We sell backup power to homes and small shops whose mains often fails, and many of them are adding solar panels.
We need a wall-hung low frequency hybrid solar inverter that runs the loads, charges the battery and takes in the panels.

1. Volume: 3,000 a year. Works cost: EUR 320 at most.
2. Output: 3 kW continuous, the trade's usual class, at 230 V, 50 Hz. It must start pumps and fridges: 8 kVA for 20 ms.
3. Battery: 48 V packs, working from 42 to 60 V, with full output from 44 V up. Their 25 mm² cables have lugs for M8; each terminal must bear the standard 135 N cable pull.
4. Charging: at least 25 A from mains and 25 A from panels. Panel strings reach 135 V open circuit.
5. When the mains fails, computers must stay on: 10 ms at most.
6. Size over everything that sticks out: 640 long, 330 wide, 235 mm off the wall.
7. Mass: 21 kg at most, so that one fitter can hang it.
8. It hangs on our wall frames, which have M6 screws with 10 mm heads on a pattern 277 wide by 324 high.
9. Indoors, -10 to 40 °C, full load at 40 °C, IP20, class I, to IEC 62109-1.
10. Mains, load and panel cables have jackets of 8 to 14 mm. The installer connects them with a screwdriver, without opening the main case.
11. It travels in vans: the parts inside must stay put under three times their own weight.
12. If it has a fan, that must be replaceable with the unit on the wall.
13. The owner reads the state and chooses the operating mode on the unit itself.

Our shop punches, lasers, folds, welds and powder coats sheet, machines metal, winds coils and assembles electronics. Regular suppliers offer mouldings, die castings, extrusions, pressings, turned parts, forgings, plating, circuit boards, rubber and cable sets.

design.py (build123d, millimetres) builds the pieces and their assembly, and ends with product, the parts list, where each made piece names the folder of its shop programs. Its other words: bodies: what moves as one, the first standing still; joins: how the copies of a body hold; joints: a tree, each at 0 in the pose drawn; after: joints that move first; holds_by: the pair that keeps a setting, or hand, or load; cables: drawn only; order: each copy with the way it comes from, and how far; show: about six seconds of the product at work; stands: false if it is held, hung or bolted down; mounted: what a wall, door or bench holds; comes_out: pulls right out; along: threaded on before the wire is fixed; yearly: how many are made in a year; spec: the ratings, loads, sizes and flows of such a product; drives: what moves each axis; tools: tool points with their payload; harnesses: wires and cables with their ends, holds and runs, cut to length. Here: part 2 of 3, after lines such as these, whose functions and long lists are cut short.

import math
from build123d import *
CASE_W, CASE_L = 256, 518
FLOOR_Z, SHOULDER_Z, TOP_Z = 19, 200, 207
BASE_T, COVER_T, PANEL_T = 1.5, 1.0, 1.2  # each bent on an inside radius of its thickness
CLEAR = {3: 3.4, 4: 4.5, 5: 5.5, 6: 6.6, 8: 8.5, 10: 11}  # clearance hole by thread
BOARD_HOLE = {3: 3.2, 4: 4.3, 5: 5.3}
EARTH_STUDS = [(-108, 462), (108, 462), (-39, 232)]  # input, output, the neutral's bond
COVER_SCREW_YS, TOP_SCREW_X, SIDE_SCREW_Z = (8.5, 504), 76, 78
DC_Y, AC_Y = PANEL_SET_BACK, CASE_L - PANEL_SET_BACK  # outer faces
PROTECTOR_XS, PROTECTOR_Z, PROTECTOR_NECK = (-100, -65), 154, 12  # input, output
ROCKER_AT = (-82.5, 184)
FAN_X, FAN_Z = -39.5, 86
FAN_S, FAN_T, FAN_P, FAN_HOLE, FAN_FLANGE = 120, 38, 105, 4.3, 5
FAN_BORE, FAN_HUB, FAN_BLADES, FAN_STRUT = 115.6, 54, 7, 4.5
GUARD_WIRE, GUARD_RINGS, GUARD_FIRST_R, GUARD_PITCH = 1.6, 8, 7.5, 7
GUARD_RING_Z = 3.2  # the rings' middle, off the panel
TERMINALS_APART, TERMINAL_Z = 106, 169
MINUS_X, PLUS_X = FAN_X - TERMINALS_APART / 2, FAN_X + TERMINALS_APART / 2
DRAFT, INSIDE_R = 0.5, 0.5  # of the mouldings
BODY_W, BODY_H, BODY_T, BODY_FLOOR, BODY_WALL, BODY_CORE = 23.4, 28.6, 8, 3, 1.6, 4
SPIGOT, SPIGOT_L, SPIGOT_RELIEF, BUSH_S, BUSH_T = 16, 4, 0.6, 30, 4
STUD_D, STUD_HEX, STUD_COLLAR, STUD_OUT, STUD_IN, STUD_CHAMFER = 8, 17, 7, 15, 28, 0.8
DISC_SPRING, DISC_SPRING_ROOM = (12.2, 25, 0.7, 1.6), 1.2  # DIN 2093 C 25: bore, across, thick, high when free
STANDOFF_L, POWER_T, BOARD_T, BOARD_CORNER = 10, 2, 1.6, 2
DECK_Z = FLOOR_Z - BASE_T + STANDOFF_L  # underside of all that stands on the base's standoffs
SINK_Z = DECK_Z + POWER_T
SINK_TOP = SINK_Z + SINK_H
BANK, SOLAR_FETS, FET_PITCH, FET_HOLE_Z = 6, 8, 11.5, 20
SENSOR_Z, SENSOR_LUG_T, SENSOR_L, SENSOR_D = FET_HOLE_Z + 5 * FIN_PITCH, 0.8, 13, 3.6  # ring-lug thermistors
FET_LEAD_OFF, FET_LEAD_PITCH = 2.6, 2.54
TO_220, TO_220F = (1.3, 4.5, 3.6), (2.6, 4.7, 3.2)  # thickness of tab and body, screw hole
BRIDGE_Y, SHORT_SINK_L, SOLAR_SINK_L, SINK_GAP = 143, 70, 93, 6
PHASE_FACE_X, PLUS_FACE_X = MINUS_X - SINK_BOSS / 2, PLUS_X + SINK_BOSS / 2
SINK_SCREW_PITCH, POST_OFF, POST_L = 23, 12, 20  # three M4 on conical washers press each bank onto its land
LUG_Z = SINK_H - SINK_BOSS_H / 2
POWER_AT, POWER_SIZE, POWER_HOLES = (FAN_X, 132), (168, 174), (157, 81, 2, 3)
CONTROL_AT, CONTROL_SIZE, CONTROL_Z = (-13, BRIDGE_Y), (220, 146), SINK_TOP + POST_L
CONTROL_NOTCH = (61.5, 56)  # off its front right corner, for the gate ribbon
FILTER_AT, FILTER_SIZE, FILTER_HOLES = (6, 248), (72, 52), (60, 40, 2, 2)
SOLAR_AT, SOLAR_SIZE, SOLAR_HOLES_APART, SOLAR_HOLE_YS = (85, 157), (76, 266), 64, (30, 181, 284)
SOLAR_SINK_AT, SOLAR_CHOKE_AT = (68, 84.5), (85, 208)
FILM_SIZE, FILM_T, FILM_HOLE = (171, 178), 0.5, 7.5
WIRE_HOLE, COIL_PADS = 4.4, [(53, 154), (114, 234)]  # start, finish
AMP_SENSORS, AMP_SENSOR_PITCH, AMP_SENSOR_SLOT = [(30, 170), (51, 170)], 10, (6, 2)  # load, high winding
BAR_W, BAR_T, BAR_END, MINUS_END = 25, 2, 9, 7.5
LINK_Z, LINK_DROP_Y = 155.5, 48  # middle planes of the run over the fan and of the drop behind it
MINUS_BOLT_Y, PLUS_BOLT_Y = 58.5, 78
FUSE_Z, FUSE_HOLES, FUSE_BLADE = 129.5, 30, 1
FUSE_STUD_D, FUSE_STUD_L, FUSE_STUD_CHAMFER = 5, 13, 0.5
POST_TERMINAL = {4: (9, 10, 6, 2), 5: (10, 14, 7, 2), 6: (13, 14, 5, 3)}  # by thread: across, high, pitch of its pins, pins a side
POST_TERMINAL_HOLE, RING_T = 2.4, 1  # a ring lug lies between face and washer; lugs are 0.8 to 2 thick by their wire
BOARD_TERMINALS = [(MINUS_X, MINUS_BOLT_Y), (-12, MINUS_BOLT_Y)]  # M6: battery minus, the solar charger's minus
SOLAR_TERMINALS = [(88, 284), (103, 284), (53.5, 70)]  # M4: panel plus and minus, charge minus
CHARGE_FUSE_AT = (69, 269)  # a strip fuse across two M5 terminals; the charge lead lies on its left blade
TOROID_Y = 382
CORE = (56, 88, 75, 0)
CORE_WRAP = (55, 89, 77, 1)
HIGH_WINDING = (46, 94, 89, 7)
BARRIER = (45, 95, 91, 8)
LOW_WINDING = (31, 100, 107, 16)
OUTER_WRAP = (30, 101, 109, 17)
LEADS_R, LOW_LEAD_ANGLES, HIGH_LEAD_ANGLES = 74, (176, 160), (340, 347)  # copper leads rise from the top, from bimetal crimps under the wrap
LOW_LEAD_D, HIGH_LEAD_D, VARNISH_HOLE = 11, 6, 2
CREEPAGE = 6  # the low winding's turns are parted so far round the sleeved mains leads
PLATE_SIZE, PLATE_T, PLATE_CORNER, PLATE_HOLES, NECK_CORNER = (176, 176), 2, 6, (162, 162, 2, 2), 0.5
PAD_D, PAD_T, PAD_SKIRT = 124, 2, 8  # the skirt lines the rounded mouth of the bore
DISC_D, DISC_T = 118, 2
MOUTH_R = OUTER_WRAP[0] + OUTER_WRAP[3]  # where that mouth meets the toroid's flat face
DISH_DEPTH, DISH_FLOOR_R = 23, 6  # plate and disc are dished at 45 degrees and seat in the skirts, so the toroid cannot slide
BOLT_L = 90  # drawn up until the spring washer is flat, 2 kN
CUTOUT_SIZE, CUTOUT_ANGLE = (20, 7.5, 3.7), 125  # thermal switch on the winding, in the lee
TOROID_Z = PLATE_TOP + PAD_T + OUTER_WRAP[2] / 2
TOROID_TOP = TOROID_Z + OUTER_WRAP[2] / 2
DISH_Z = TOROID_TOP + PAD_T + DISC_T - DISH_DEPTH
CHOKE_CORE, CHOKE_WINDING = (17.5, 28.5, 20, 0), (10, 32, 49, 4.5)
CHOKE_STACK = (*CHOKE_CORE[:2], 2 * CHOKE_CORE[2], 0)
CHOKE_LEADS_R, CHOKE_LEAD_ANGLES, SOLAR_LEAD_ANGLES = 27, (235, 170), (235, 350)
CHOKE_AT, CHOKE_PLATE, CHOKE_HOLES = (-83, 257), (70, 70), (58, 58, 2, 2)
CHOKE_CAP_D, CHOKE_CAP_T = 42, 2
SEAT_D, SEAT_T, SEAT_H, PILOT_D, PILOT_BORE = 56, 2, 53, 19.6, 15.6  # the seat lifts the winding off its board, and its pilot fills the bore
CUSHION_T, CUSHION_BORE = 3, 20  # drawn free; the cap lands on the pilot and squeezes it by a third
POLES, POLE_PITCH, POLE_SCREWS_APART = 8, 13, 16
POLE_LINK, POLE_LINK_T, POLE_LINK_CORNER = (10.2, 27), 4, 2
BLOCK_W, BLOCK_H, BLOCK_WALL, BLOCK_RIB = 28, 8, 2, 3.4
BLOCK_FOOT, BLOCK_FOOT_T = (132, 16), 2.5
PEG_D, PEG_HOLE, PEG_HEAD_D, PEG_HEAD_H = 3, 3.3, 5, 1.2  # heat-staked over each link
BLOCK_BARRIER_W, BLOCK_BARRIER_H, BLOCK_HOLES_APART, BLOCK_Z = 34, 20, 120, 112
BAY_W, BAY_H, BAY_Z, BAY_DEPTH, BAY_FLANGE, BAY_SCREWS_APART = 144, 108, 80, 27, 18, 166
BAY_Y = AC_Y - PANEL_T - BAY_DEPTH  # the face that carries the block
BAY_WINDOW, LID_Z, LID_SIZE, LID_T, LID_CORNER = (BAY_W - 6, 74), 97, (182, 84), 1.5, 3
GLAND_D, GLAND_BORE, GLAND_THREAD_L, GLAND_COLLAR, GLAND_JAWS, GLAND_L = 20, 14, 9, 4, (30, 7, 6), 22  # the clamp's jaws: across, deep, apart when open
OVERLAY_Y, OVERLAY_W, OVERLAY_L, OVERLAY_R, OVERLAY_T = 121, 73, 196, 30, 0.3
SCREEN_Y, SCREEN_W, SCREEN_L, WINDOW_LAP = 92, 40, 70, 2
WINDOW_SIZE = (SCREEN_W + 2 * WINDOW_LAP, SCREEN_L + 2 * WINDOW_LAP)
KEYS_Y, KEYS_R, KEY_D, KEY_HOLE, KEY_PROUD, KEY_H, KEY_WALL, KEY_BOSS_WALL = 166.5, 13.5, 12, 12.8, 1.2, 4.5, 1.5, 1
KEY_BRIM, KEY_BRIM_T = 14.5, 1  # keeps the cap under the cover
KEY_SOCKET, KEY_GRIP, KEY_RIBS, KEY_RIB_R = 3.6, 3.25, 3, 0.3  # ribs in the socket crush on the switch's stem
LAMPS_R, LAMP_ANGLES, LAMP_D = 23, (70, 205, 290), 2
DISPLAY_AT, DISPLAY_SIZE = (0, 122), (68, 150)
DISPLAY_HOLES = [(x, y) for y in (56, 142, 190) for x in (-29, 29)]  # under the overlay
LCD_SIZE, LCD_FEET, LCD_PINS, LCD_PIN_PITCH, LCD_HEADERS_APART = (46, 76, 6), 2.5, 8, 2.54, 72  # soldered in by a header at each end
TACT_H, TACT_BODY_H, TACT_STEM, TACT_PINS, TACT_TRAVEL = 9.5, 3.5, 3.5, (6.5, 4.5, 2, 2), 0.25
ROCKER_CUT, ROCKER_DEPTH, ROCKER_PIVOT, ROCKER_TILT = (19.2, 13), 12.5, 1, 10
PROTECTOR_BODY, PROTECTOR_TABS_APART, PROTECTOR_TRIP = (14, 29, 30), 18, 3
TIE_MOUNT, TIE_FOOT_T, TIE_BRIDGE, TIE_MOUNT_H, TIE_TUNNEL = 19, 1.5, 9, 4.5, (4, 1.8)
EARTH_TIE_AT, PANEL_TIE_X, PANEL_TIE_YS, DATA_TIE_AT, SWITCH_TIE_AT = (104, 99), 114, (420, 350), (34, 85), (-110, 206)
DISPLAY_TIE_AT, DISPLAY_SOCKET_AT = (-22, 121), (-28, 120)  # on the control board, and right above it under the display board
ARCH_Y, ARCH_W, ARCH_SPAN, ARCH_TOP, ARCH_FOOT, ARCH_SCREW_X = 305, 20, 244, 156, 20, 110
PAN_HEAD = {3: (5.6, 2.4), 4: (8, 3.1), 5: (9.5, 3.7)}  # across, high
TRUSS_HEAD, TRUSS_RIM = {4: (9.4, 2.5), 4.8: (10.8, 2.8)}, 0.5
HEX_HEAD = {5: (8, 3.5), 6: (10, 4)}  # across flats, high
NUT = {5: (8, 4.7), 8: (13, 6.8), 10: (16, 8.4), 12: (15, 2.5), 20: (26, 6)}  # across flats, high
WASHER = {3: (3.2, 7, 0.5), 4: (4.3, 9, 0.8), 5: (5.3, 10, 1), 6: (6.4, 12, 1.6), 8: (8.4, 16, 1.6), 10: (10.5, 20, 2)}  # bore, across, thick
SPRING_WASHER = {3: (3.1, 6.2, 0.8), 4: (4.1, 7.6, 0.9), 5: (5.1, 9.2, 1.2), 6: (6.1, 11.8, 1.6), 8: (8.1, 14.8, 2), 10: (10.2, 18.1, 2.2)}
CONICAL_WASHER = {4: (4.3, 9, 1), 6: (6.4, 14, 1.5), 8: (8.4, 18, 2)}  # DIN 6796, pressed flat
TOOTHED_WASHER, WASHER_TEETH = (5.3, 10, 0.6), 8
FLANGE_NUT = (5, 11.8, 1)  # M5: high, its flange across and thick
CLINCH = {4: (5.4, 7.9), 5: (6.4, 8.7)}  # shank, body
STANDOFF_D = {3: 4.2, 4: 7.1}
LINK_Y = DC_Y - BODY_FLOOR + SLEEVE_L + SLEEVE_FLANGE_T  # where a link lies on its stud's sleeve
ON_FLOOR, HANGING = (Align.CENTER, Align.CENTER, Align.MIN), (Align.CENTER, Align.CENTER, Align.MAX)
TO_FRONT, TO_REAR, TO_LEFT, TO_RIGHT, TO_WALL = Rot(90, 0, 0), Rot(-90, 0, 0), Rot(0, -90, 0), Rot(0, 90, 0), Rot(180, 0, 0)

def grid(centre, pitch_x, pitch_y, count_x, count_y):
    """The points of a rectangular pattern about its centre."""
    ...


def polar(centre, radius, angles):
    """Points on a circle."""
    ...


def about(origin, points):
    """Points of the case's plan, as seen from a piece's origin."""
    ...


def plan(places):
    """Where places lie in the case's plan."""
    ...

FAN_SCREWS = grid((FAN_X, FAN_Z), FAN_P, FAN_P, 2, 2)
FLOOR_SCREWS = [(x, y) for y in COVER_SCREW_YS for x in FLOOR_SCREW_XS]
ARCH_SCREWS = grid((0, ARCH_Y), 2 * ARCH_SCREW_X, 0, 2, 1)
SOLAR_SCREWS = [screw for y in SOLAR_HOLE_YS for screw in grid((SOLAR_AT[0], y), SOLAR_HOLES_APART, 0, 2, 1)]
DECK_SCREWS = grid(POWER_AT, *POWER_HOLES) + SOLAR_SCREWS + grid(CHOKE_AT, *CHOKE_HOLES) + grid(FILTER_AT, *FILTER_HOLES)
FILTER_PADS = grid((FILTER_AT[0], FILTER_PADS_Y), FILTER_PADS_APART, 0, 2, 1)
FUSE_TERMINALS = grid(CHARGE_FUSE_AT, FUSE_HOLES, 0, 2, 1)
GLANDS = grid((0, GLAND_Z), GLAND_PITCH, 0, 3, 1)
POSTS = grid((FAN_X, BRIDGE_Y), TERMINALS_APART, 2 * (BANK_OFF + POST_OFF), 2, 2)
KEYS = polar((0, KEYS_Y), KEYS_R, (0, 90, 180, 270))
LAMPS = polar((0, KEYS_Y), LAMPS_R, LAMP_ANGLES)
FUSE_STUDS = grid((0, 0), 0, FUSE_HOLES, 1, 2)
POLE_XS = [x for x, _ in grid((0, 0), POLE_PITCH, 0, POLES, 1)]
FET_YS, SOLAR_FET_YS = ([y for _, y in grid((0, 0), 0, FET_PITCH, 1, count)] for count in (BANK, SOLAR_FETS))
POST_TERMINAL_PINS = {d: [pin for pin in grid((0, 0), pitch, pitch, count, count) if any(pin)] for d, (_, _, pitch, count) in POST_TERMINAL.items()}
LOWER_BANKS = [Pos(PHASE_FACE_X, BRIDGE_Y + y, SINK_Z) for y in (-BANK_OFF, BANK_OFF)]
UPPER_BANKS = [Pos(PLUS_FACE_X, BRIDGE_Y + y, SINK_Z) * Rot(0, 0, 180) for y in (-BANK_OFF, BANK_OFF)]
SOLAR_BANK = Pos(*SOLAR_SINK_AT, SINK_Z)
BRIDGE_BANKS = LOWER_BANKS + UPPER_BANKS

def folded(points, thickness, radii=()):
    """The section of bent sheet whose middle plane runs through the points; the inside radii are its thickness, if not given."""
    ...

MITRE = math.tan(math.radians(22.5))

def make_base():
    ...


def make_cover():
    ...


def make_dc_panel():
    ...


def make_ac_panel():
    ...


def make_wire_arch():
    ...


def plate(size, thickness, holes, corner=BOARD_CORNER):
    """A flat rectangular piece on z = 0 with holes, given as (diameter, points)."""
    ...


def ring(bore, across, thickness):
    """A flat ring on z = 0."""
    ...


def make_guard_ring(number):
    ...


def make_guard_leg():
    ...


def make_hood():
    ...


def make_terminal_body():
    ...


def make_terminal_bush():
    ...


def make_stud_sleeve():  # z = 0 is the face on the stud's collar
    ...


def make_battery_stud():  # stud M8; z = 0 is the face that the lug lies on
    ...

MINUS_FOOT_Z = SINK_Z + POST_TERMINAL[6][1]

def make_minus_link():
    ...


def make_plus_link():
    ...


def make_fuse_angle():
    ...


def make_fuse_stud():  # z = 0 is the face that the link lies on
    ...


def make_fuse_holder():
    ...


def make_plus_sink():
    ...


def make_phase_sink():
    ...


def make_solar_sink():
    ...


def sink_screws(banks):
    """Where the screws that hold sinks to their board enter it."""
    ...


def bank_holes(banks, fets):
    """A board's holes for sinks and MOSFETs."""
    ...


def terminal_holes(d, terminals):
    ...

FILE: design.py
def bare_board(centre, size, thickness, holes):
    """A board about its centre, its holes given in the case's plan."""
    return plate(size, thickness, [(d, about(centre, points)) for d, points in holes])


def make_power_board():
    holes = [(BOARD_HOLE[4], grid(POWER_AT, *POWER_HOLES)), terminal_holes(6, BOARD_TERMINALS), *bank_holes(BRIDGE_BANKS, FET_YS)]
    return bare_board(POWER_AT, POWER_SIZE, POWER_T, holes)


def make_solar_board():
    holes = [(BOARD_HOLE[4], SOLAR_SCREWS), (BOARD_HOLE[5], [SOLAR_CHOKE_AT]), (WIRE_HOLE, COIL_PADS), terminal_holes(4, SOLAR_TERMINALS),
             terminal_holes(5, FUSE_TERMINALS), *bank_holes([SOLAR_BANK], SOLAR_FET_YS)]
    return bare_board(SOLAR_AT, SOLAR_SIZE, POWER_T, holes)


def board_outline(size, notch=None):
    """A board's corners about its centre, anticlockwise, with a notch in the front right one."""
    x, y = (side / 2 for side in size)
    corner = [(x - notch[0], -y), (x - notch[0], notch[1] - y), (x, notch[1] - y)] if notch else [(x, -y)]
    return [(-x, -y), *corner, (x, y), (-x, y)]


def make_control_board():
    with BuildPart() as board:
        with BuildSketch() as outline:
            Polygon(*board_outline(CONTROL_SIZE, CONTROL_NOTCH), align=None)
            fillet(outline.vertices(), BOARD_CORNER)
            with Locations(*about(CONTROL_AT, POSTS)):
                Circle(BOARD_HOLE[4] / 2, mode=Mode.SUBTRACT)
            with Locations(*about(CONTROL_AT, AMP_SENSORS)), GridLocations(AMP_SENSOR_PITCH, 0, 2, 1):  # for the current sensors' bars
                SlotOverall(*AMP_SENSOR_SLOT, mode=Mode.SUBTRACT)
        extrude(amount=POWER_T)
    return board.part


def make_filter_board():
    return bare_board(FILTER_AT, FILTER_SIZE, POWER_T, [(BOARD_HOLE[4], grid(FILTER_AT, *FILTER_HOLES)), (1.75, FILTER_PADS)])


def make_display_board():
    holes = [(BOARD_HOLE[3], DISPLAY_HOLES), (1.1, [p for key in KEYS for p in grid(key, *TACT_PINS)]), (1, grid((0, SCREEN_Y), LCD_PIN_PITCH, LCD_HEADERS_APART, LCD_PINS, 2))]
    return bare_board(DISPLAY_AT, DISPLAY_SIZE, BOARD_T, holes)


def make_insulating_sheet():
    return plate(FILM_SIZE, FILM_T, [(FILM_HOLE, grid((0, 0), *POWER_HOLES))])


# ---------------------------------------------------------------- transformer and chokes
LOW_LEADS, HIGH_LEADS = polar((0, 0), LEADS_R, LOW_LEAD_ANGLES), polar((0, 0), LEADS_R, HIGH_LEAD_ANGLES)
TOROID_VENT, CHOKE_VENT = [(VARNISH_HOLE, [(0, LEADS_R)])], [(VARNISH_HOLE, [(0, CHOKE_LEADS_R)])]


def toroid(outside, inside=None, holes=()):
    """A ring about z, or the layer that lies on another ring, with holes (diameter, points) in its top."""
    with BuildPart() as layer:
        with BuildSketch(Plane.XZ):
            for size, mode in ((outside, Mode.ADD), (inside, Mode.SUBTRACT)):
                if size:
                    r_in, r_out, height, corner = size
                    with Locations(((r_in + r_out) / 2, 0)):
                        if corner:
                            RectangleRounded(r_out - r_in, height, corner, mode=mode)
                        else:
                            Rectangle(r_out - r_in, height, mode=mode)
        revolve(axis=Axis.Z)
        for d, points in holes:
            with Locations(*points):
                Cylinder(d / 2, outside[2], align=ON_FLOOR, mode=Mode.SUBTRACT)
    return layer.part


def make_toroid_core():
    return toroid(CORE)


def make_core_wrap():
    return toroid(CORE_WRAP, CORE, TOROID_VENT)


def make_high_winding():
    return toroid(HIGH_WINDING, CORE_WRAP, TOROID_VENT)


def make_barrier_wrap():
    return toroid(BARRIER, HIGH_WINDING, [(HIGH_LEAD_D, HIGH_LEADS)])


def make_low_winding():
    return toroid(LOW_WINDING, BARRIER, [(HIGH_LEAD_D + 2 * CREEPAGE, HIGH_LEADS)])


def make_outer_wrap():
    return toroid(OUTER_WRAP, LOW_WINDING, [(HIGH_LEAD_D, HIGH_LEADS), (LOW_LEAD_D, LOW_LEADS)])


def dish(thickness, rise, radius, off=PAD_T, floor=True):
    """Half the section of a sheet on z = 0 that follows the toroid's mouth, so far off it, to that rise."""
    bend = OUTER_WRAP[3] + off
    foot = MOUTH_R - (bend + thickness / 2) * MITRE
    line = [(0, rise)] * floor + [(foot - abs(rise), rise), (foot, 0), (radius, 0)]
    return folded([(r, z + thickness / 2) for r, z in line], thickness, [DISH_FLOOR_R] * floor + [bend])


def pad_section():
    return dish(PAD_T, PAD_SKIRT, PAD_D / 2, off=0, floor=False)


def make_toroid_plate():
    with BuildPart() as seat:
        revolve(Plane.XZ * dish(PLATE_T, DISH_DEPTH, max(PLATE_SIZE)), Axis.Z)
        with BuildSketch():
            RectangleRounded(*PLATE_SIZE, PLATE_CORNER)
            with GridLocations(*PLATE_HOLES):
                Circle(CLEAR[5] / 2, mode=Mode.SUBTRACT)
            RectangleRounded(CLEAR[10], CLEAR[10], NECK_CORNER, mode=Mode.SUBTRACT)  # holds the bolt's square neck
        extrude(amount=2 * DISH_DEPTH, both=True, mode=Mode.INTERSECT)
    return seat.part


def make_toroid_pad():
    with BuildPart() as pad:
        revolve(Plane.XZ * pad_section(), Axis.Z)
    return pad.part


def make_clamp_disc():
    with BuildPart() as disc:
        revolve(Plane.XZ * dish(DISC_T, -DISH_DEPTH, DISC_D / 2), Axis.Z)
        Hole(CLEAR[10] / 2)
    return disc.part


def make_choke_core():
    return toroid(CHOKE_CORE)


def make_choke_winding():
    return toroid(CHOKE_WINDING, CHOKE_STACK, CHOKE_VENT)


def make_solar_winding():
    return toroid(CHOKE_WINDING, CHOKE_STACK, CHOKE_VENT)


CHOKE_PLATE_HOLES = [(CLEAR[4], grid((0, 0), *CHOKE_HOLES)), (CLEAR[5], [(0, 0)])]


def make_choke_plate():
    return plate(CHOKE_PLATE, POWER_T, CHOKE_PLATE_HOLES)


def make_choke_seat():
    with BuildPart() as seat:
        for across, high in ((SEAT_D, SEAT_T), (PILOT_D, SEAT_H)):
            with BuildSketch():
                Circle(across / 2)
            extrude(amount=high, taper=DRAFT)
        with BuildSketch(Plane.XY.offset(SEAT_H)):
            Circle(PILOT_BORE / 2)
        extrude(amount=SEAT_T - SEAT_H, taper=2 * DRAFT, mode=Mode.SUBTRACT)
        fillet([e for e in seat.edges().filter_by(GeomType.CIRCLE).group_by(Axis.Z)[1] if e.radius < PILOT_D / 2], INSIDE_R)
        Hole(BOARD_HOLE[5] / 2)
    return seat.part


def make_choke_cushion():
    return ring(CUSHION_BORE, CHOKE_CAP_D, CUSHION_T)


def make_choke_cap():
    return ring(CLEAR[5], CHOKE_CAP_D, CHOKE_CAP_T)


# ---------------------------------------------------------------- field terminals
def make_terminal_block(staked=True):
    with BuildPart() as block:
        with BuildSketch():
            Rectangle(POLES * POLE_PITCH, BLOCK_W - BLOCK_WALL)
            RectangleRounded(*BLOCK_FOOT, 3)
        extrude(amount=BLOCK_FOOT_T, taper=DRAFT)
        with BuildSketch():  # the links lie on both walls and on the rib between them
            with GridLocations(0, BLOCK_W - BLOCK_WALL, 1, 2):
                Rectangle(POLES * POLE_PITCH, BLOCK_WALL)
            Rectangle(POLES * POLE_PITCH, BLOCK_RIB)
        extrude(amount=BLOCK_H, taper=DRAFT)
        with BuildSketch():
            with GridLocations(POLE_PITCH, 0, POLES + 1, 1):
                Rectangle(BLOCK_WALL, BLOCK_BARRIER_W)
        extrude(amount=BLOCK_BARRIER_H, taper=DRAFT)
        fillet([e for e in block.edges() if e.is_interior], INSIDE_R)
        with Locations(*[(x, 0, BLOCK_H) for x in POLE_XS]):
            Cylinder(PEG_D / 2, POLE_LINK_T, align=ON_FLOOR)
        head = PEG_HEAD_D if staked else PEG_D
        with BuildSketch(Plane.XY.offset(BLOCK_H + POLE_LINK_T)):
            with GridLocations(POLE_PITCH, 0, POLES, 1):
                Circle(head / 2)
        extrude(amount=PEG_HEAD_H * (PEG_HEAD_D / head) ** 2, taper=DRAFT)
        with GridLocations(BLOCK_HOLES_APART, 0, 2, 1):
            Hole(CLEAR[4] / 2)
    return block.part


POLE_SCREWS = grid((0, 0), 0, POLE_SCREWS_APART, 1, 2)


def make_pole_link():
    return plate(POLE_LINK, POLE_LINK_T, [(PEG_HOLE, [(0, 0)]), (4, POLE_SCREWS)], POLE_LINK_CORNER)


# ---------------------------------------------------------------- display
def make_overlay():
    with BuildPart() as overlay:
        with BuildSketch() as film:
            Rectangle(OVERLAY_W, OVERLAY_L)
            fillet([v for v in film.vertices() if v.X * v.Y < 0], OVERLAY_R)
            with Locations((0, SCREEN_Y - OVERLAY_Y)):
                RectangleRounded(SCREEN_W, SCREEN_L, 1, mode=Mode.SUBTRACT)
            for d, points in ((KEY_HOLE, KEYS), (LAMP_D, LAMPS)):
                with Locations(*about((0, OVERLAY_Y), points)):
                    Circle(d / 2, mode=Mode.SUBTRACT)
        extrude(amount=OVERLAY_T)
    return overlay.part


def make_display_window():
    return plate(WINDOW_SIZE, COVER_T, [], 1)


def make_key_cap():  # z = 0 is its top
    with BuildPart() as cap:
        with BuildSketch(Plane.XY.offset(-KEY_H)):
            Circle(KEY_D / 2)
        extrude(amount=KEY_H, taper=2 * DRAFT)
        fillet(cap.edges().group_by(Axis.Z)[-1], 0.8)
        with BuildSketch(Plane.XY.offset(-KEY_H)):
            Circle(KEY_BRIM / 2)
        extrude(amount=KEY_BRIM_T, taper=2 * DRAFT)
        with BuildSketch(Plane.XY.offset(-KEY_H)):
            Circle(KEY_D / 2 - KEY_WALL)
        extrude(amount=KEY_H - KEY_WALL, taper=2 * DRAFT, mode=Mode.SUBTRACT)
        with BuildSketch():
            Circle(TACT_STEM / 2 + KEY_BOSS_WALL)
        extrude(amount=-KEY_H, taper=2 * DRAFT)
        floors = cap.faces().filter_by(Axis.Z).group_by(Axis.Z)
        fillet(floors[2].edges() + floors[1][0].inner_wires()[0].edges(), INSIDE_R)
        with BuildSketch(Plane.XY.offset(TACT_H - STANDOFF_L - KEY_PROUD)):
            Circle(KEY_SOCKET / 2)
            with PolarLocations(KEY_GRIP / 2 + KEY_RIB_R, KEY_RIBS):
                Circle(KEY_RIB_R, mode=Mode.SUBTRACT)
        extrude(amount=-KEY_H, mode=Mode.SUBTRACT)
    return cap.part


# ---------------------------------------------------------------- bought units
def make_fan_frame():  # the outlet face lies on z = 0
    with BuildPart() as frame:
        with BuildSketch(Plane.XY, Plane.XY.offset(FAN_T - FAN_FLANGE)):
            RectangleRounded(FAN_S, FAN_S, 6)
        extrude(amount=FAN_FLANGE)
        Cylinder(FAN_S / 2 - 0.2, FAN_T, align=ON_FLOOR)
        Hole(FAN_BORE / 2)
        Cylinder(FAN_HUB / 2, FAN_STRUT, align=ON_FLOOR)
        with PolarLocations(0, 2, angular_range=180):
            Box(FAN_BORE + 1, FAN_STRUT, FAN_STRUT, align=ON_FLOOR)
        with GridLocations(FAN_P, FAN_P, 2, 2):
            Hole(FAN_HOLE / 2)
    return frame.part


def make_fan_rotor():
    low, high, tip = FAN_STRUT + 0.4, FAN_T - 0.5, FAN_BORE / 2 - 1.5
    with BuildPart() as blade:
        for r, lean in ((FAN_HUB / 2 - 0.6, 48), (tip + 2, 28)):
            c, s = math.cos(math.radians(lean)), math.sin(math.radians(lean))
            half = 0.47 * (high - low - 0.8) / s
            with BuildSketch(Plane((r, 0, (low + high) / 2), (0, c, s), (1, 0, 0))):
                with BuildLine():
                    ThreePointArc((-half, 0), (0, 0.14 * half + 1.3), (half, 0))
                    ThreePointArc((half, 0), (0, 0.14 * half), (-half, 0))
                make_face()
        loft()
        with Locations((0, 0, low)):
            Cylinder(tip, high - low, align=ON_FLOOR, mode=Mode.INTERSECT)
    with BuildPart() as rotor:
        with Locations((0, 0, low)):
            Cylinder(FAN_HUB / 2, high - low, align=ON_FLOOR)
        fillet(rotor.edges().group_by(Axis.Z)[-1], 2)
        with PolarLocations(0, FAN_BLADES):
            add(blade.part)
    return rotor.part


def make_mosfet(tab, body, hole):  # its back on x = 0, standing in a board whose top is z = 0
    with BuildPart() as fet:
        with Locations((0, 0, FET_HOLE_Z - 12.9)):
            Box(tab, 10, 15.7, align=(Align.MAX, Align.CENTER, Align.MIN))
            Box(body, 10, 9.2, align=(Align.MAX, Align.CENTER, Align.MIN))
            with Locations(*[(-FET_LEAD_OFF, k * FET_LEAD_PITCH) for k in (-1, 0, 1)]):
                Box(0.5, 0.8, 10.5, align=HANGING)
        with Locations(Pos(0, 0, FET_HOLE_Z) * TO_LEFT):
            Hole(hole / 2)
    return fet.part


def make_board_terminal(d):
    across, high = POST_TERMINAL[d][:2]
    with BuildPart() as terminal:
        Box(across, across, high, align=ON_FLOOR)
        Hole(d / 2)
        with Locations(*POST_TERMINAL_PINS[d]):
            Box(1.5, 1.5, 4, align=HANGING)
    return terminal.part


def make_thermistor():  # its leads leave along +x
    with BuildPart() as sensor:
        with BuildSketch():
            Circle(3.6)
            Rectangle(SENSOR_L, SENSOR_D, align=(Align.MIN, Align.CENTER))
        extrude(amount=SENSOR_LUG_T)
        with Locations(Pos(SENSOR_L, 0, (SENSOR_D + SENSOR_LUG_T) / 2) * TO_LEFT):
            Cylinder(SENSOR_D / 2, 8, align=ON_FLOOR)
        Hole(CLEAR[3] / 2)
    return sensor.part


def make_thermal_switch():
    with BuildPart() as switch:
        Box(*CUTOUT_SIZE, align=ON_FLOOR)
        fillet(switch.edges().filter_by(Axis.X), 1)
    return switch.part


def make_tie_mount():  # the wires run along y
    with BuildPart() as mount:
        add(plate((TIE_MOUNT, TIE_MOUNT), TIE_FOOT_T, []))
        Box(TIE_BRIDGE, TIE_BRIDGE, TIE_MOUNT_H, align=ON_FLOOR)
        with Locations((0, 0, TIE_FOOT_T)):
            Box(TIE_BRIDGE, *TIE_TUNNEL, align=ON_FLOOR, mode=Mode.SUBTRACT)
    return mount.part


def make_fuse():  # strip fuse 30
    with BuildPart() as fuse:
        add(plate((12, FUSE_HOLES + 11), FUSE_BLADE, [(CLEAR[FUSE_STUD_D], FUSE_STUDS)], 1))
        Box(12, 16, 8, align=ON_FLOOR)
    return fuse.part


def make_lcd():
    with BuildPart() as lcd:
        with Locations((0, 0, LCD_FEET)):
            Box(*LCD_SIZE, align=ON_FLOOR)
        with GridLocations(0, LCD_HEADERS_APART, 1, 2):
            Box(LCD_PIN_PITCH * LCD_PINS, LCD_PIN_PITCH, LCD_FEET, align=ON_FLOOR)
        with GridLocations(LCD_PIN_PITCH, LCD_HEADERS_APART, LCD_PINS, 2):
            Box(0.64, 0.64, 3, align=HANGING)
    return lcd.part


def make_tact_body():
    with BuildPart() as body:
        Box(6, 6, TACT_BODY_H, align=ON_FLOOR)
        with Locations((0, 0, TACT_BODY_H)):
            Hole(TACT_STEM / 2 + 0.1, 1.3)
        with Locations((0, 0, 1.3)):
            with GridLocations(0, TACT_PINS[1], 1, 2):
                Box(TACT_PINS[0], 0.7, 0.3, align=HANGING)
            with GridLocations(*TACT_PINS):
                Box(0.3, 0.7, 4.8, align=HANGING)
    return body.part


def make_tact_stem():
    with BuildPart() as stem:
        with Locations((0, 0, TACT_H)):
            Cylinder(TACT_STEM / 2, TACT_H - TACT_BODY_H + 0.8, align=HANGING)
        chamfer(stem.edges().group_by(Axis.Z)[-1], 0.15)
    return stem.part


ROCKER_TAB_XS, ROCKER_TAB_L = (0, 7), 7.5


def make_rocker_housing():  # the rim seats on z = 0
    long, wide = ROCKER_CUT
    with BuildPart() as housing:
        Box(21, 15, 2, align=ON_FLOOR)
        fillet(housing.edges().filter_by(Axis.Z), 1)
        chamfer(housing.edges().group_by(Axis.Z)[-1], 0.5)
        Box(long - 0.3, wide - 0.3, ROCKER_DEPTH, align=HANGING)
        with BuildSketch(Plane.XZ):  # snap wedges
            Polygon((long / 2 - 0.2, -0.8), (long / 2 - 0.2, -8), (long / 2 + 0.55, -2.9), align=None)
            mirror(about=Plane.YZ)
        extrude(amount=3, both=True)
        with Locations((0, 0, -4.6)):
            Box(long - 2.3, wide - 1.7, 10, align=ON_FLOOR, mode=Mode.SUBTRACT)
        with Locations(Pos(0, 0, ROCKER_PIVOT) * TO_FRONT):
            Cylinder(0.65, wide - 0.8, mode=Mode.SUBTRACT)
        with Locations(*[(x, 0, -ROCKER_DEPTH) for x in ROCKER_TAB_XS]):
            Box(0.8, 4.8, ROCKER_TAB_L, align=HANGING)
    return housing.part


def make_rocker():
    r = ROCKER_CUT[0] / 2 - 1.3
    rise = 0.3 + r * math.tan(math.radians(ROCKER_TILT))
    with BuildPart() as rocker:
        with BuildSketch(Plane.XZ):
            with Locations(Pos(0, ROCKER_PIVOT) * Rot(0, 0, ROCKER_TILT)):
                Circle(r)
                Polygon((0, 0.3), (-r, rise), (-r, -2), (r, -2), (r, rise), align=None, mode=Mode.INTERSECT)
        extrude(amount=ROCKER_CUT[1] / 2 - 1, both=True)
        with Locations(Pos(0, 0, ROCKER_PIVOT) * TO_FRONT):
            Cylinder(0.6, ROCKER_CUT[1] - 0.9)
    return rocker.part


PROTECTOR_TAB_L = 9


def make_protector():  # the shoulder seats on z = 0
    with BuildPart() as body:
        Box(*PROTECTOR_BODY, align=HANGING)
        Cylinder(PROTECTOR_NECK / 2, 7, align=ON_FLOOR)
        with Locations((0, 0, 7)):
            Hole(3.6, 10)
        with Locations((0, 0, -PROTECTOR_BODY[2])):
            with GridLocations(0, PROTECTOR_TABS_APART, 1, 2):
                Box(6.3, 0.8, PROTECTOR_TAB_L, align=HANGING)
    return body.part


def make_protector_button():
    with BuildPart() as button:
        with Locations((0, 0, -3)):
            Cylinder(3.5, 12, align=ON_FLOOR)
        fillet(button.edges().group_by(Axis.Z)[-1], 0.8)
    return button.part


def make_gland():  # its collar seats on z = 0, and its clamp's screws face away from the wall
    (across, deep, apart), dust_disc = GLAND_JAWS, 0.8
    clamp_screw = cross_screw(pan_head(4), 4, 16)
    with BuildPart() as gland:
        add(hexagon(NUT[GLAND_D][0], GLAND_COLLAR))
        for side, foot in ((1, GLAND_COLLAR), (-1, GLAND_COLLAR + 1)):  # the fixed jaw, and the saddle that is screwed toward it
            with Locations((0, side * (apart + deep) / 2, foot)):
                Box(across, deep, GLAND_L - foot, align=ON_FLOOR)
            add(Pos(side * 11, -apart / 2 - deep, (GLAND_COLLAR + GLAND_L) / 2) * TO_FRONT * clamp_screw)
        Cylinder(GLAND_D / 2, GLAND_THREAD_L, align=HANGING)
        Hole(GLAND_BORE / 2)
        Cylinder(GLAND_BORE / 2, dust_disc, align=ON_FLOOR)  # pushed out where a cable enters
    return gland.part


# ---------------------------------------------------------------- standard fasteners
def cross_screw(head, d, length):
    """A head on z = 0 gets its shank and its cross recess."""
    high = head.bounding_box().max.Z
    with BuildPart() as screw:
        add(head)
        Cylinder(d / 2, length, align=HANGING)
        chamfer(screw.edges().group_by(Axis.Z)[0], 0.12 * d)
        for plane in (Plane.XZ, Plane.YZ):
            with BuildSketch(plane):
                Polygon((-0.12 * d, high - d / 2), (0.12 * d, high - d / 2), (0.52 * d, high), (-0.52 * d, high), align=None)
            extrude(amount=0.11 * d, both=True, mode=Mode.SUBTRACT)
    return screw.part


def pan_head(d):
    across, high = PAN_HEAD[d]
    with BuildPart() as head:
        Cylinder(across / 2, high, align=ON_FLOOR)
        fillet(head.edges().group_by(Axis.Z)[-1], 0.6 * high)
    return head.part


def make_truss_screw(d, length):
    across, high = TRUSS_HEAD[d]
    with BuildPart() as head:
        with BuildSketch(Plane.XZ):
            with BuildLine():
                Polyline((0, high), (0, 0), (across / 2, 0), (across / 2, TRUSS_RIM))
                TangentArc((0, high), (across / 2, TRUSS_RIM), tangent=(1, 0))
            make_face()
        revolve(axis=Axis.Z)
    return cross_screw(head.part, d, length)


def washers(d):
    """How thick a plain and a spring washer are together."""
    return WASHER[d][2] + SPRING_WASHER[d][2]


def on_washers(head, d):
    """A head on its captive spring and plain washer, which lies on z = 0."""
    with BuildPart() as pile:
        Cylinder(WASHER[d][1] / 2, WASHER[d][2], align=ON_FLOOR)
        Cylinder(SPRING_WASHER[d][1] / 2, washers(d), align=ON_FLOOR)
        add(Pos(0, 0, washers(d)) * head)
    return pile.part


def make_sems_screw(d, length):
    return cross_screw(on_washers(pan_head(d), d), d, length - washers(d))


def hexagon(flats, high):
    """A hexagon on z = 0 with its corners turned off."""
    with BuildPart() as turned:
        Cylinder(0.58 * flats, high, align=ON_FLOOR)
        chamfer(turned.edges().filter_by(GeomType.CIRCLE), 0.06 * flats)
        with BuildSketch():
            RegularPolygon(flats / 2, 6, major_radius=False)
        extrude(amount=high, mode=Mode.INTERSECT)
    return turned.part


def on_conical_washer(head, d):
    """A head on its captive conical washer, which lies on z = 0."""
    _, across, thick = CONICAL_WASHER[d]
    with BuildPart() as pile:
        Cylinder(across / 2, thick, align=ON_FLOOR)
        add(Pos(0, 0, thick) * head)
    return pile.part


def make_contact_screw(d, length):
    return cross_screw(on_conical_washer(pan_head(d), d), d, length - CONICAL_WASHER[d][2])


def with_shank(head, d, length):
    """A head on z = 0 gets its shank."""
    with BuildPart() as screw:
        add(head)
        Cylinder(d / 2, length, align=HANGING)
        chamfer(screw.edges().group_by(Axis.Z)[0], 0.6)
    return screw.part


def make_hex_bolt(d, length):
    return with_shank(hexagon(*HEX_HEAD[d]), d, length)


def make_contact_bolt(d, length):
    return with_shank(on_conical_washer(hexagon(*HEX_HEAD[d]), d), d, length - CONICAL_WASHER[d][2])


def make_nut(d):
    with BuildPart() as nut:
        add(hexagon(*NUT[d]))
        Hole(d / 2)
    return nut.part


def make_flange_nut():
    high, across, thick = FLANGE_NUT
    with BuildPart() as nut:
        add(hexagon(NUT[5][0], high))
        Cylinder(across / 2, thick, align=ON_FLOOR)
        with Locations((0, 0, thick)):
            Cone(across / 2, 5 / 2, thick, align=ON_FLOOR)
        Hole(5 / 2)
    return nut.part


def make_washer(d):
    return ring(*WASHER[d])


def make_spring_washer(d):  # pressed flat
    bore, across, thick = SPRING_WASHER[d]
    with BuildPart() as washer:
        add(ring(bore, across, thick))
        with Locations(Location((across / 2, 0, thick / 2), (30, 0, 0))):
            Box(across / 2 + 1, 0.4, 4 * thick, mode=Mode.SUBTRACT)
    return washer.part


def make_disc_spring():  # drawn free, its rim on z = 0
    bore, across, thick, high = DISC_SPRING
    with BuildPart() as spring:
        with BuildSketch(Plane.XZ):
            Polygon((across / 2, 0), (across / 2, thick), (bore / 2, high), (bore / 2, high - thick), align=None)
        revolve(axis=Axis.Z)
    return spring.part


def make_toothed_washer():  # pressed flat
    _, across, thick = TOOTHED_WASHER
    with BuildPart() as washer:
        add(ring(*TOOTHED_WASHER))
        with PolarLocations(across / 2, WASHER_TEETH):
            Box(2.6, 1.6, thick, align=ON_FLOOR, mode=Mode.SUBTRACT)
    return washer.part


def make_clinch_nut(d):
    with BuildPart() as nut:
        Cylinder(CLINCH[d][1] / 2, 2, align=ON_FLOOR)
        Cylinder(CLINCH[d][0] / 2, 0.9, align=HANGING)
        Hole(d / 2)
    return nut.part


def make_standoff(d):
    return ring(d, STANDOFF_D[d], STANDOFF_L)


POST_STUD_L, POST_TAP_L = 8, 12


def make_clinch_stud(length):
    with BuildPart() as stud:
        Cylinder(5 / 2, length, align=ON_FLOOR)
        chamfer(stud.edges().group_by(Axis.Z)[-1], 0.6)
    return stud.part


def make_post():
    with BuildPart() as post:
        add(hexagon(7, POST_L))
        Cylinder(4 / 2, POST_STUD_L, align=HANGING)
        with Locations((0, 0, POST_L)):
            Hole(4 / 2, POST_TAP_L)
    return post.part


BOLT_THREAD_L = 26


def make_toroid_bolt():  # DIN 603
    with BuildPart() as bolt:
        with BuildSketch(Plane.XZ):
            with BuildLine():
                Polyline((0, 5), (0, -BOLT_L), (4.1, -BOLT_L), (5, 0.9 - BOLT_L), (5, 0), (12, 0))
                TangentArc((0, 5), (12, 0), tangent=(1, 0))
            make_face()
        revolve(axis=Axis.Z)
        Box(10.5, 10.5, 6, align=HANGING)
    return bolt.part


# ---------------------------------------------------------------- places
def stack(seats, d, level):
    """Places in bolted joints: level 0 is the plain washer on the seat, 1 the spring washer, 2 the nut."""
    return [seat * Pos(0, 0, sum((WASHER[d][2], SPRING_WASHER[d][2])[:level])) for seat in seats]


def behind(seats, depth):
    """Places on the far side of sheets that are so thick together."""
    return [seat * Pos(0, 0, -depth) * TO_WALL for seat in seats]


def on_rings(faces):
    """Seats on the ring lugs that lie on these faces."""
    return [face * Pos(0, 0, RING_T) for face in faces]


DC_INSIDE, AC_INSIDE = DC_Y + PANEL_T, AC_Y - PANEL_T
COVER_SEATS = [seat for y in COVER_SCREW_YS for seat in (Pos(-TOP_SCREW_X, y, TOP_Z), Pos(TOP_SCREW_X, y, TOP_Z), Pos(-CASE_W / 2, y, SIDE_SCREW_Z) * TO_LEFT, Pos(CASE_W / 2, y, SIDE_SCREW_Z) * TO_RIGHT)]
FLOOR_SEATS, ARCH_SEATS = [Pos(x, y, FLOOR_Z + PANEL_T) for x, y in FLOOR_SCREWS], [Pos(x, y, FLOOR_Z + BASE_T) for x, y in ARCH_SCREWS]
FAN_PLACE = Pos(FAN_X, DC_INSIDE + FAN_T, FAN_Z) * TO_FRONT
GUARD_PLACE = Pos(FAN_X, DC_Y, FAN_Z) * TO_FRONT
TERMINAL_PLACES = [Pos(x, DC_Y, TERMINAL_Z) * TO_FRONT for x in (MINUS_X, PLUS_X)]  # both cables leave toward -x
BATTERY_SEATS = [place * Pos(0, 0, BODY_FLOOR + STUD_COLLAR) for place in TERMINAL_PLACES]
BUSH_SEATS = behind(TERMINAL_PLACES, PANEL_T + BUSH_T)
LINK_SEATS = behind(TERMINAL_PLACES, LINK_Y + BAR_T - DC_Y)
HOLDER_PLACE = Pos(PLUS_X, LINK_DROP_Y - BAR_T / 2, FUSE_Z) * TO_REAR
FUSE_PLACE = HOLDER_PLACE * Pos(0, 0, BAR_T)
FUSE_SEATS = [FUSE_PLACE * Pos(*stud, FUSE_BLADE) for stud in FUSE_STUDS]

LUG_FACES = [bank * Pos(0, 0, LUG_Z) * TO_LEFT for bank in (*LOWER_BANKS, UPPER_BANKS[1])]
CHARGER_FACE, SOLAR_FACES = Pos(*BOARD_TERMINALS[1], MINUS_FOOT_Z), [Pos(x, y, SINK_Z + POST_TERMINAL[4][1]) for x, y in SOLAR_TERMINALS]
CHARGE_FUSE_PLACE = Pos(*CHARGE_FUSE_AT, SINK_Z + POST_TERMINAL[5][1]) * Rot(0, 0, -90)
CHARGE_FUSE_FACES = [CHARGE_FUSE_PLACE * Pos(*stud, FUSE_BLADE) for stud in FUSE_STUDS]
BRIDGE_FET_PLACES, SOLAR_FET_PLACES = [bank * Pos(0, y, 0) for bank in BRIDGE_BANKS for y in FET_YS], [SOLAR_BANK * Pos(0, y, 0) for y in SOLAR_FET_YS]
FET_SEATS = [place * Pos(-tab, 0, FET_HOLE_Z) * TO_LEFT for places, tab in ((BRIDGE_FET_PLACES, TO_220[0]), (SOLAR_FET_PLACES, TO_220F[0])) for place in places]
POWER_SEATS = [Pos(MINUS_X, MINUS_BOLT_Y, MINUS_FOOT_Z + BAR_T), Pos(PLUS_X, PLUS_BOLT_Y, SINK_TOP + BAR_T), *on_rings([CHARGER_FACE, *LUG_FACES])]
PLUS_SINK_PLACE = Pos(PLUS_FACE_X, BRIDGE_Y, SINK_Z) * Rot(0, 0, 180)
SENSOR_PLACES = [sink * Pos(0, 0, SENSOR_Z) * TO_LEFT * Rot(0, 0, 90) for sink in (PLUS_SINK_PLACE, SOLAR_BANK)]
CUTOUT_PLACE = Pos(0, TOROID_Y, TOROID_TOP) * Rot(0, 0, CUTOUT_ANGLE) * Pos(LEADS_R, 0) * Rot(0, 0, 90)
TIE_PLACES = [*[Pos(side * EARTH_TIE_AT[0], AC_INSIDE, EARTH_TIE_AT[1]) * TO_FRONT for side in (-1, 1)], *[Pos(PANEL_TIE_X, y, FLOOR_Z) for y in PANEL_TIE_YS],
              Pos(DATA_TIE_AT[0], DC_INSIDE, DATA_TIE_AT[1]) * TO_REAR, Pos(*SWITCH_TIE_AT, CONTROL_Z + POWER_T),
              Pos(*DISPLAY_TIE_AT, CONTROL_Z + POWER_T) * Rot(0, 0, -90)]
EARTH_FACES = [Pos(x, y, FLOOR_Z + TOOTHED_WASHER[2]) for x, y in EARTH_STUDS]
TOROID_PLACE, DISH_SEATS = Pos(0, TOROID_Y, TOROID_Z), [Pos(0, TOROID_Y, DISH_Z)]
CHOKE_PLACES = [Pos(*at, SINK_Z + SEAT_T + CHOKE_WINDING[2] / 2) for at in (CHOKE_AT, SOLAR_CHOKE_AT)]
CHOKE_SEATS = [Pos(*at, SINK_Z + SEAT_H + CHOKE_CAP_T) for at in plan(CHOKE_PLACES)]
BLOCK_PLACE = Pos(0, BAY_Y, BLOCK_Z) * TO_REAR
BLOCK_SEATS = [BLOCK_PLACE * Pos(side * BLOCK_HOLES_APART / 2, 0, BLOCK_FOOT_T) for side in (-1, 1)]
POLE_PLACES = [BLOCK_PLACE * Pos(x, 0, BLOCK_H) for x in POLE_XS]
POLE_FACES, FIELD_SEATS = ([place * Pos(*screw, POLE_LINK_T) for place in POLE_PLACES] for screw in POLE_SCREWS)  # the upper row is wired, the lower is the installer's
LID_SEATS = [Pos(side * BAY_SCREWS_APART / 2, AC_Y + LID_T, LID_Z) * TO_REAR for side in (-1, 1)]
GLAND_PLACES = [Pos(x, AC_Y, z) * TO_REAR for x, z in GLANDS]
PROTECTOR_PLACES = [Pos(x, AC_INSIDE, PROTECTOR_Z) * TO_REAR for x in PROTECTOR_XS]
ROCKER_PLACE = Pos(ROCKER_AT[0], AC_Y, ROCKER_AT[1]) * TO_REAR * Rot(0, 0, -90)

if __name__ == "__main__":
    case_screw, lid_screw, fan_screw = make_truss_screw(4, 6), make_truss_screw(4, 8), make_truss_screw(4.8, 9.5)
    sems_m3x8, sink_screw, sems_m4x8, sems_m4x10 = make_sems_screw(3, 8), make_contact_screw(4, 10), make_sems_screw(4, 8), make_sems_screw(4, 10)
    sems_m4x12, sems_m5x10, m5x70, toothed_washer = make_sems_screw(4, 12), make_sems_screw(5, 10), make_hex_bolt(5, 70), make_toothed_washer()
    fuse_stud, power_bolt, earth_stud, earth_nut = make_fuse_stud(), make_contact_bolt(6, 16), make_clinch_stud(10), make_flange_nut()
    clinch_m4, clinch_m5, standoff_m3, standoff_m4 = make_clinch_nut(4), make_clinch_nut(5), make_standoff(3), make_standoff(4)
    washer = {d: make_washer(d) for d in (5, 8, 10)}
    spring_washer = {d: make_spring_washer(d) for d in washer}
    nut = {d: make_nut(d) for d in NUT}
    guard_leg, hood, terminal_body, terminal_bush, battery_stud = make_guard_leg(), make_hood(), make_terminal_body(), make_terminal_bush(), make_battery_stud()
    phase_sink, mosfet, post, toroid_pad, choke_core, choke_cap = make_phase_sink(), make_mosfet(*TO_220), make_post(), make_toroid_pad(), make_choke_core(), make_choke_cap()
    pole_link, gland, protector, protector_button = make_pole_link(), make_gland(), make_protector(), make_protector_button()
    tact_body, tact_stem, key_cap, choke_seat, choke_cushion = make_tact_body(), make_tact_stem(), make_key_cap(), make_choke_seat(), make_choke_cushion()
    board_terminal, charger_terminal, thermistor, tie_mount, solar_mosfet = make_board_terminal(6), make_board_terminal(4), make_thermistor(), make_tie_mount(), make_mosfet(*TO_220F)
    fuse, fuse_terminal, stud_sleeve, disc_spring, link_washer = make_fuse(), make_board_terminal(5), make_stud_sleeve(), make_disc_spring(), ring(*CONICAL_WASHER[8])
    assembly = Compound(children=[
        Location() * make_base(),  # Base-1
        Location() * make_cover(),  # Cover-1
        Pos(0, DC_Y, 0) * TO_FRONT * make_dc_panel(),  # DC panel-1
        Pos(0, AC_Y, 0) * Rot(0, 0, 180) * TO_FRONT * make_ac_panel(),  # AC panel-1
        *[seat * case_screw for seat in COVER_SEATS],  # Cover screw
        *[seat * clinch_m4 for seat in behind(COVER_SEATS, COVER_T + PANEL_T)],  # Cover nut
        *[seat * case_screw for seat in FLOOR_SEATS],  # Panel screw
        *[seat * clinch_m4 for seat in behind(FLOOR_SEATS, BASE_T + PANEL_T)],  # Panel nut
        *[Pos(x, y, FLOOR_Z - BASE_T) * standoff_m4 for x, y in DECK_SCREWS],  # Base standoff
        *[Pos(x, y, SINK_Z) * sems_m4x10 for x, y in DECK_SCREWS],  # Board screw
        *[Pos(x, y, FLOOR_Z - BASE_T) * earth_stud for x, y in EARTH_STUDS],  # Earth stud
        *[Pos(x, y, FLOOR_Z) * toothed_washer for x, y in EARTH_STUDS],  # Earth toothed washer
        *[seat * earth_nut for seat in on_rings(EARTH_FACES)],  # Earth nut
        Pos(0, ARCH_Y, 0) * make_wire_arch(),  # Wire arch-1
        *[seat * case_screw for seat in ARCH_SEATS],  # Arch screw
        *[seat * clinch_m4 for seat in behind(ARCH_SEATS, 2 * BASE_T)],  # Arch nut
        *[place * tie_mount for place in TIE_PLACES],  # Tie mount

        FAN_PLACE * make_fan_frame(),  # Fan frame-1
        FAN_PLACE * make_fan_rotor(),  # Fan rotor-1
        *[GUARD_PLACE * Rot(0, 0, turn) * guard_leg for turn in (0, 180)],  # Guard leg
        GUARD_PLACE * Pos(0, 0, GUARD_RING_Z) * make_guard_ring(1),  # Guard ring 1-1
        GUARD_PLACE * Pos(0, 0, GUARD_RING_Z) * make_guard_ring(2),  # Guard ring 2-1
        GUARD_PLACE * Pos(0, 0, GUARD_RING_Z) * make_guard_ring(3),  # Guard ring 3-1
        GUARD_PLACE * Pos(0, 0, GUARD_RING_Z) * make_guard_ring(4),  # Guard ring 4-1
        GUARD_PLACE * Pos(0, 0, GUARD_RING_Z) * make_guard_ring(5),  # Guard ring 5-1
        GUARD_PLACE * Pos(0, 0, GUARD_RING_Z) * make_guard_ring(6),  # Guard ring 6-1
        GUARD_PLACE * Pos(0, 0, GUARD_RING_Z) * make_guard_ring(7),  # Guard ring 7-1
        GUARD_PLACE * Pos(0, 0, GUARD_RING_Z) * make_guard_ring(8),  # Guard ring 8-1
        *[Pos(x, DC_Y - GUARD_WIRE, z) * TO_FRONT * fan_screw for x, z in FAN_SCREWS],  # Fan screw

        TERMINAL_PLACES[0] * hood,  # Black hood-1
        TERMINAL_PLACES[1] * hood,  # Red hood-1
        TERMINAL_PLACES[0] * terminal_body,  # Black terminal body-1
        TERMINAL_PLACES[1] * terminal_body,  # Red terminal body-1
        *[place * terminal_bush for place in behind(TERMINAL_PLACES, PANEL_T)],  # Terminal bush
        *[seat * Rot(0, 0, 30) * battery_stud for seat in BATTERY_SEATS],  # Battery stud
        *[seat * disc_spring for seat in BUSH_SEATS],  # Disc spring
        *[place * stud_sleeve for place in behind(BATTERY_SEATS, STUD_COLLAR)],  # Stud sleeve
        *[place * washer[8] for place in stack(BATTERY_SEATS, 8, 0)],  # Stud washer
        *[place * spring_washer[8] for place in stack(BATTERY_SEATS, 8, 1)],  # Stud lock washer
        *[seat * link_washer for seat in LINK_SEATS],  # Link washer
        *[place * nut[8] for place in stack(BATTERY_SEATS, 8, 2) + [seat * Pos(0, 0, CONICAL_WASHER[8][2]) for seat in LINK_SEATS]],  # Stud nut
        Pos(MINUS_X, 0, 0) * make_minus_link(),  # Minus link-1
        Pos(PLUS_X, 0, 0) * make_plus_link(),  # Plus link-1
        Pos(PLUS_X, 0, 0) * make_fuse_angle(),  # Fuse angle-1
        HOLDER_PLACE * make_fuse_holder(),  # Fuse holder-1
        *[HOLDER_PLACE * Pos(*stud) * fuse_stud for stud in FUSE_STUDS],  # Fuse stud
        FUSE_PLACE * fuse,  # Battery fuse-1
        *[place * washer[5] for place in stack(FUSE_SEATS, 5, 0)],  # Fuse washer
        *[place * spring_washer[5] for place in stack(FUSE_SEATS, 5, 1)],  # Fuse lock washer
        *[place * nut[5] for place in stack(FUSE_SEATS, 5, 2)],  # Fuse nut

        Pos(*POWER_AT, FLOOR_Z) * make_insulating_sheet(),  # Insulating sheet-1
        Pos(*POWER_AT, DECK_Z) * make_power_board(),  # Power board-1
        PLUS_SINK_PLACE * make_plus_sink(),  # Plus heat sink-1
        *[bank * phase_sink for bank in LOWER_BANKS],  # Phase heat sink
        *[place * mosfet for place in BRIDGE_FET_PLACES],  # Bridge MOSFET
        *[seat * sems_m3x8 for seat in FET_SEATS],  # MOSFET screw
        *[place * sink_screw for place in sink_screws([*BRIDGE_BANKS, SOLAR_BANK])],  # Sink screw
        *[place * thermistor for place in SENSOR_PLACES],  # Thermistor
        *[place * Pos(0, 0, SENSOR_LUG_T) * sems_m3x8 for place in SENSOR_PLACES],  # Thermistor screw
        *[Pos(x, y, SINK_Z) * board_terminal for x, y in BOARD_TERMINALS],  # Board terminal
        *[seat * power_bolt for seat in POWER_SEATS],  # Power bolt
        *[Pos(x, y, SINK_TOP) * post for x, y in POSTS],  # Nylon post
        Pos(*CONTROL_AT, CONTROL_Z) * make_control_board(),  # Control board-1
        *[Pos(x, y, CONTROL_Z + POWER_T) * sems_m4x12 for x, y in POSTS],  # Post screw
        Pos(*FILTER_AT, DECK_Z) * make_filter_board(),  # Filter board-1

        Pos(*SOLAR_AT, DECK_Z) * make_solar_board(),  # Solar board-1
        SOLAR_BANK * make_solar_sink(),  # Solar heat sink-1
        *[place * solar_mosfet for place in SOLAR_FET_PLACES],  # Solar MOSFET
        *[Pos(x, y, SINK_Z) * charger_terminal for x, y in SOLAR_TERMINALS],  # Charger terminal
        *[seat * sems_m4x10 for seat in on_rings(SOLAR_FACES)],  # Charger screw
        *[Pos(x, y, SINK_Z) * fuse_terminal for x, y in FUSE_TERMINALS],  # Fuse terminal
        CHARGE_FUSE_PLACE * fuse,  # Charge fuse-1
        *[seat * sems_m5x10 for seat in on_rings(CHARGE_FUSE_FACES[:1]) + CHARGE_FUSE_FACES[1:]],  # Fuse screw
        Pos(*CHOKE_AT, DECK_Z) * make_choke_plate(),  # Choke plate-1
        *[place * Pos(0, 0, side * CHOKE_CORE[2] / 2) * choke_core for place in CHOKE_PLACES for side in (-1, 1)],  # Choke core
        CHOKE_PLACES[0] * make_choke_winding(),  # Choke winding-1
        CHOKE_PLACES[1] * make_solar_winding(),  # Solar winding-1
        *[seat * Pos(0, 0, -CHOKE_CAP_T) * choke_cap for seat in CHOKE_SEATS],  # Choke cap
        *[seat * Pos(0, 0, -CHOKE_CAP_T - CUSHION_T) * choke_cushion for seat in CHOKE_SEATS],  # Choke cushion
        *[Pos(x, y, SINK_Z) * choke_seat for x, y in plan(CHOKE_PLACES)],  # Choke seat
        *[place * m5x70 for place in behind(CHOKE_SEATS, CHOKE_CAP_T + SEAT_H + POWER_T)],  # Choke screw
        *[place * washer[5] for place in stack(CHOKE_SEATS, 5, 0)],  # Choke washer
        *[place * spring_washer[5] for place in stack(CHOKE_SEATS, 5, 1)],  # Choke lock washer
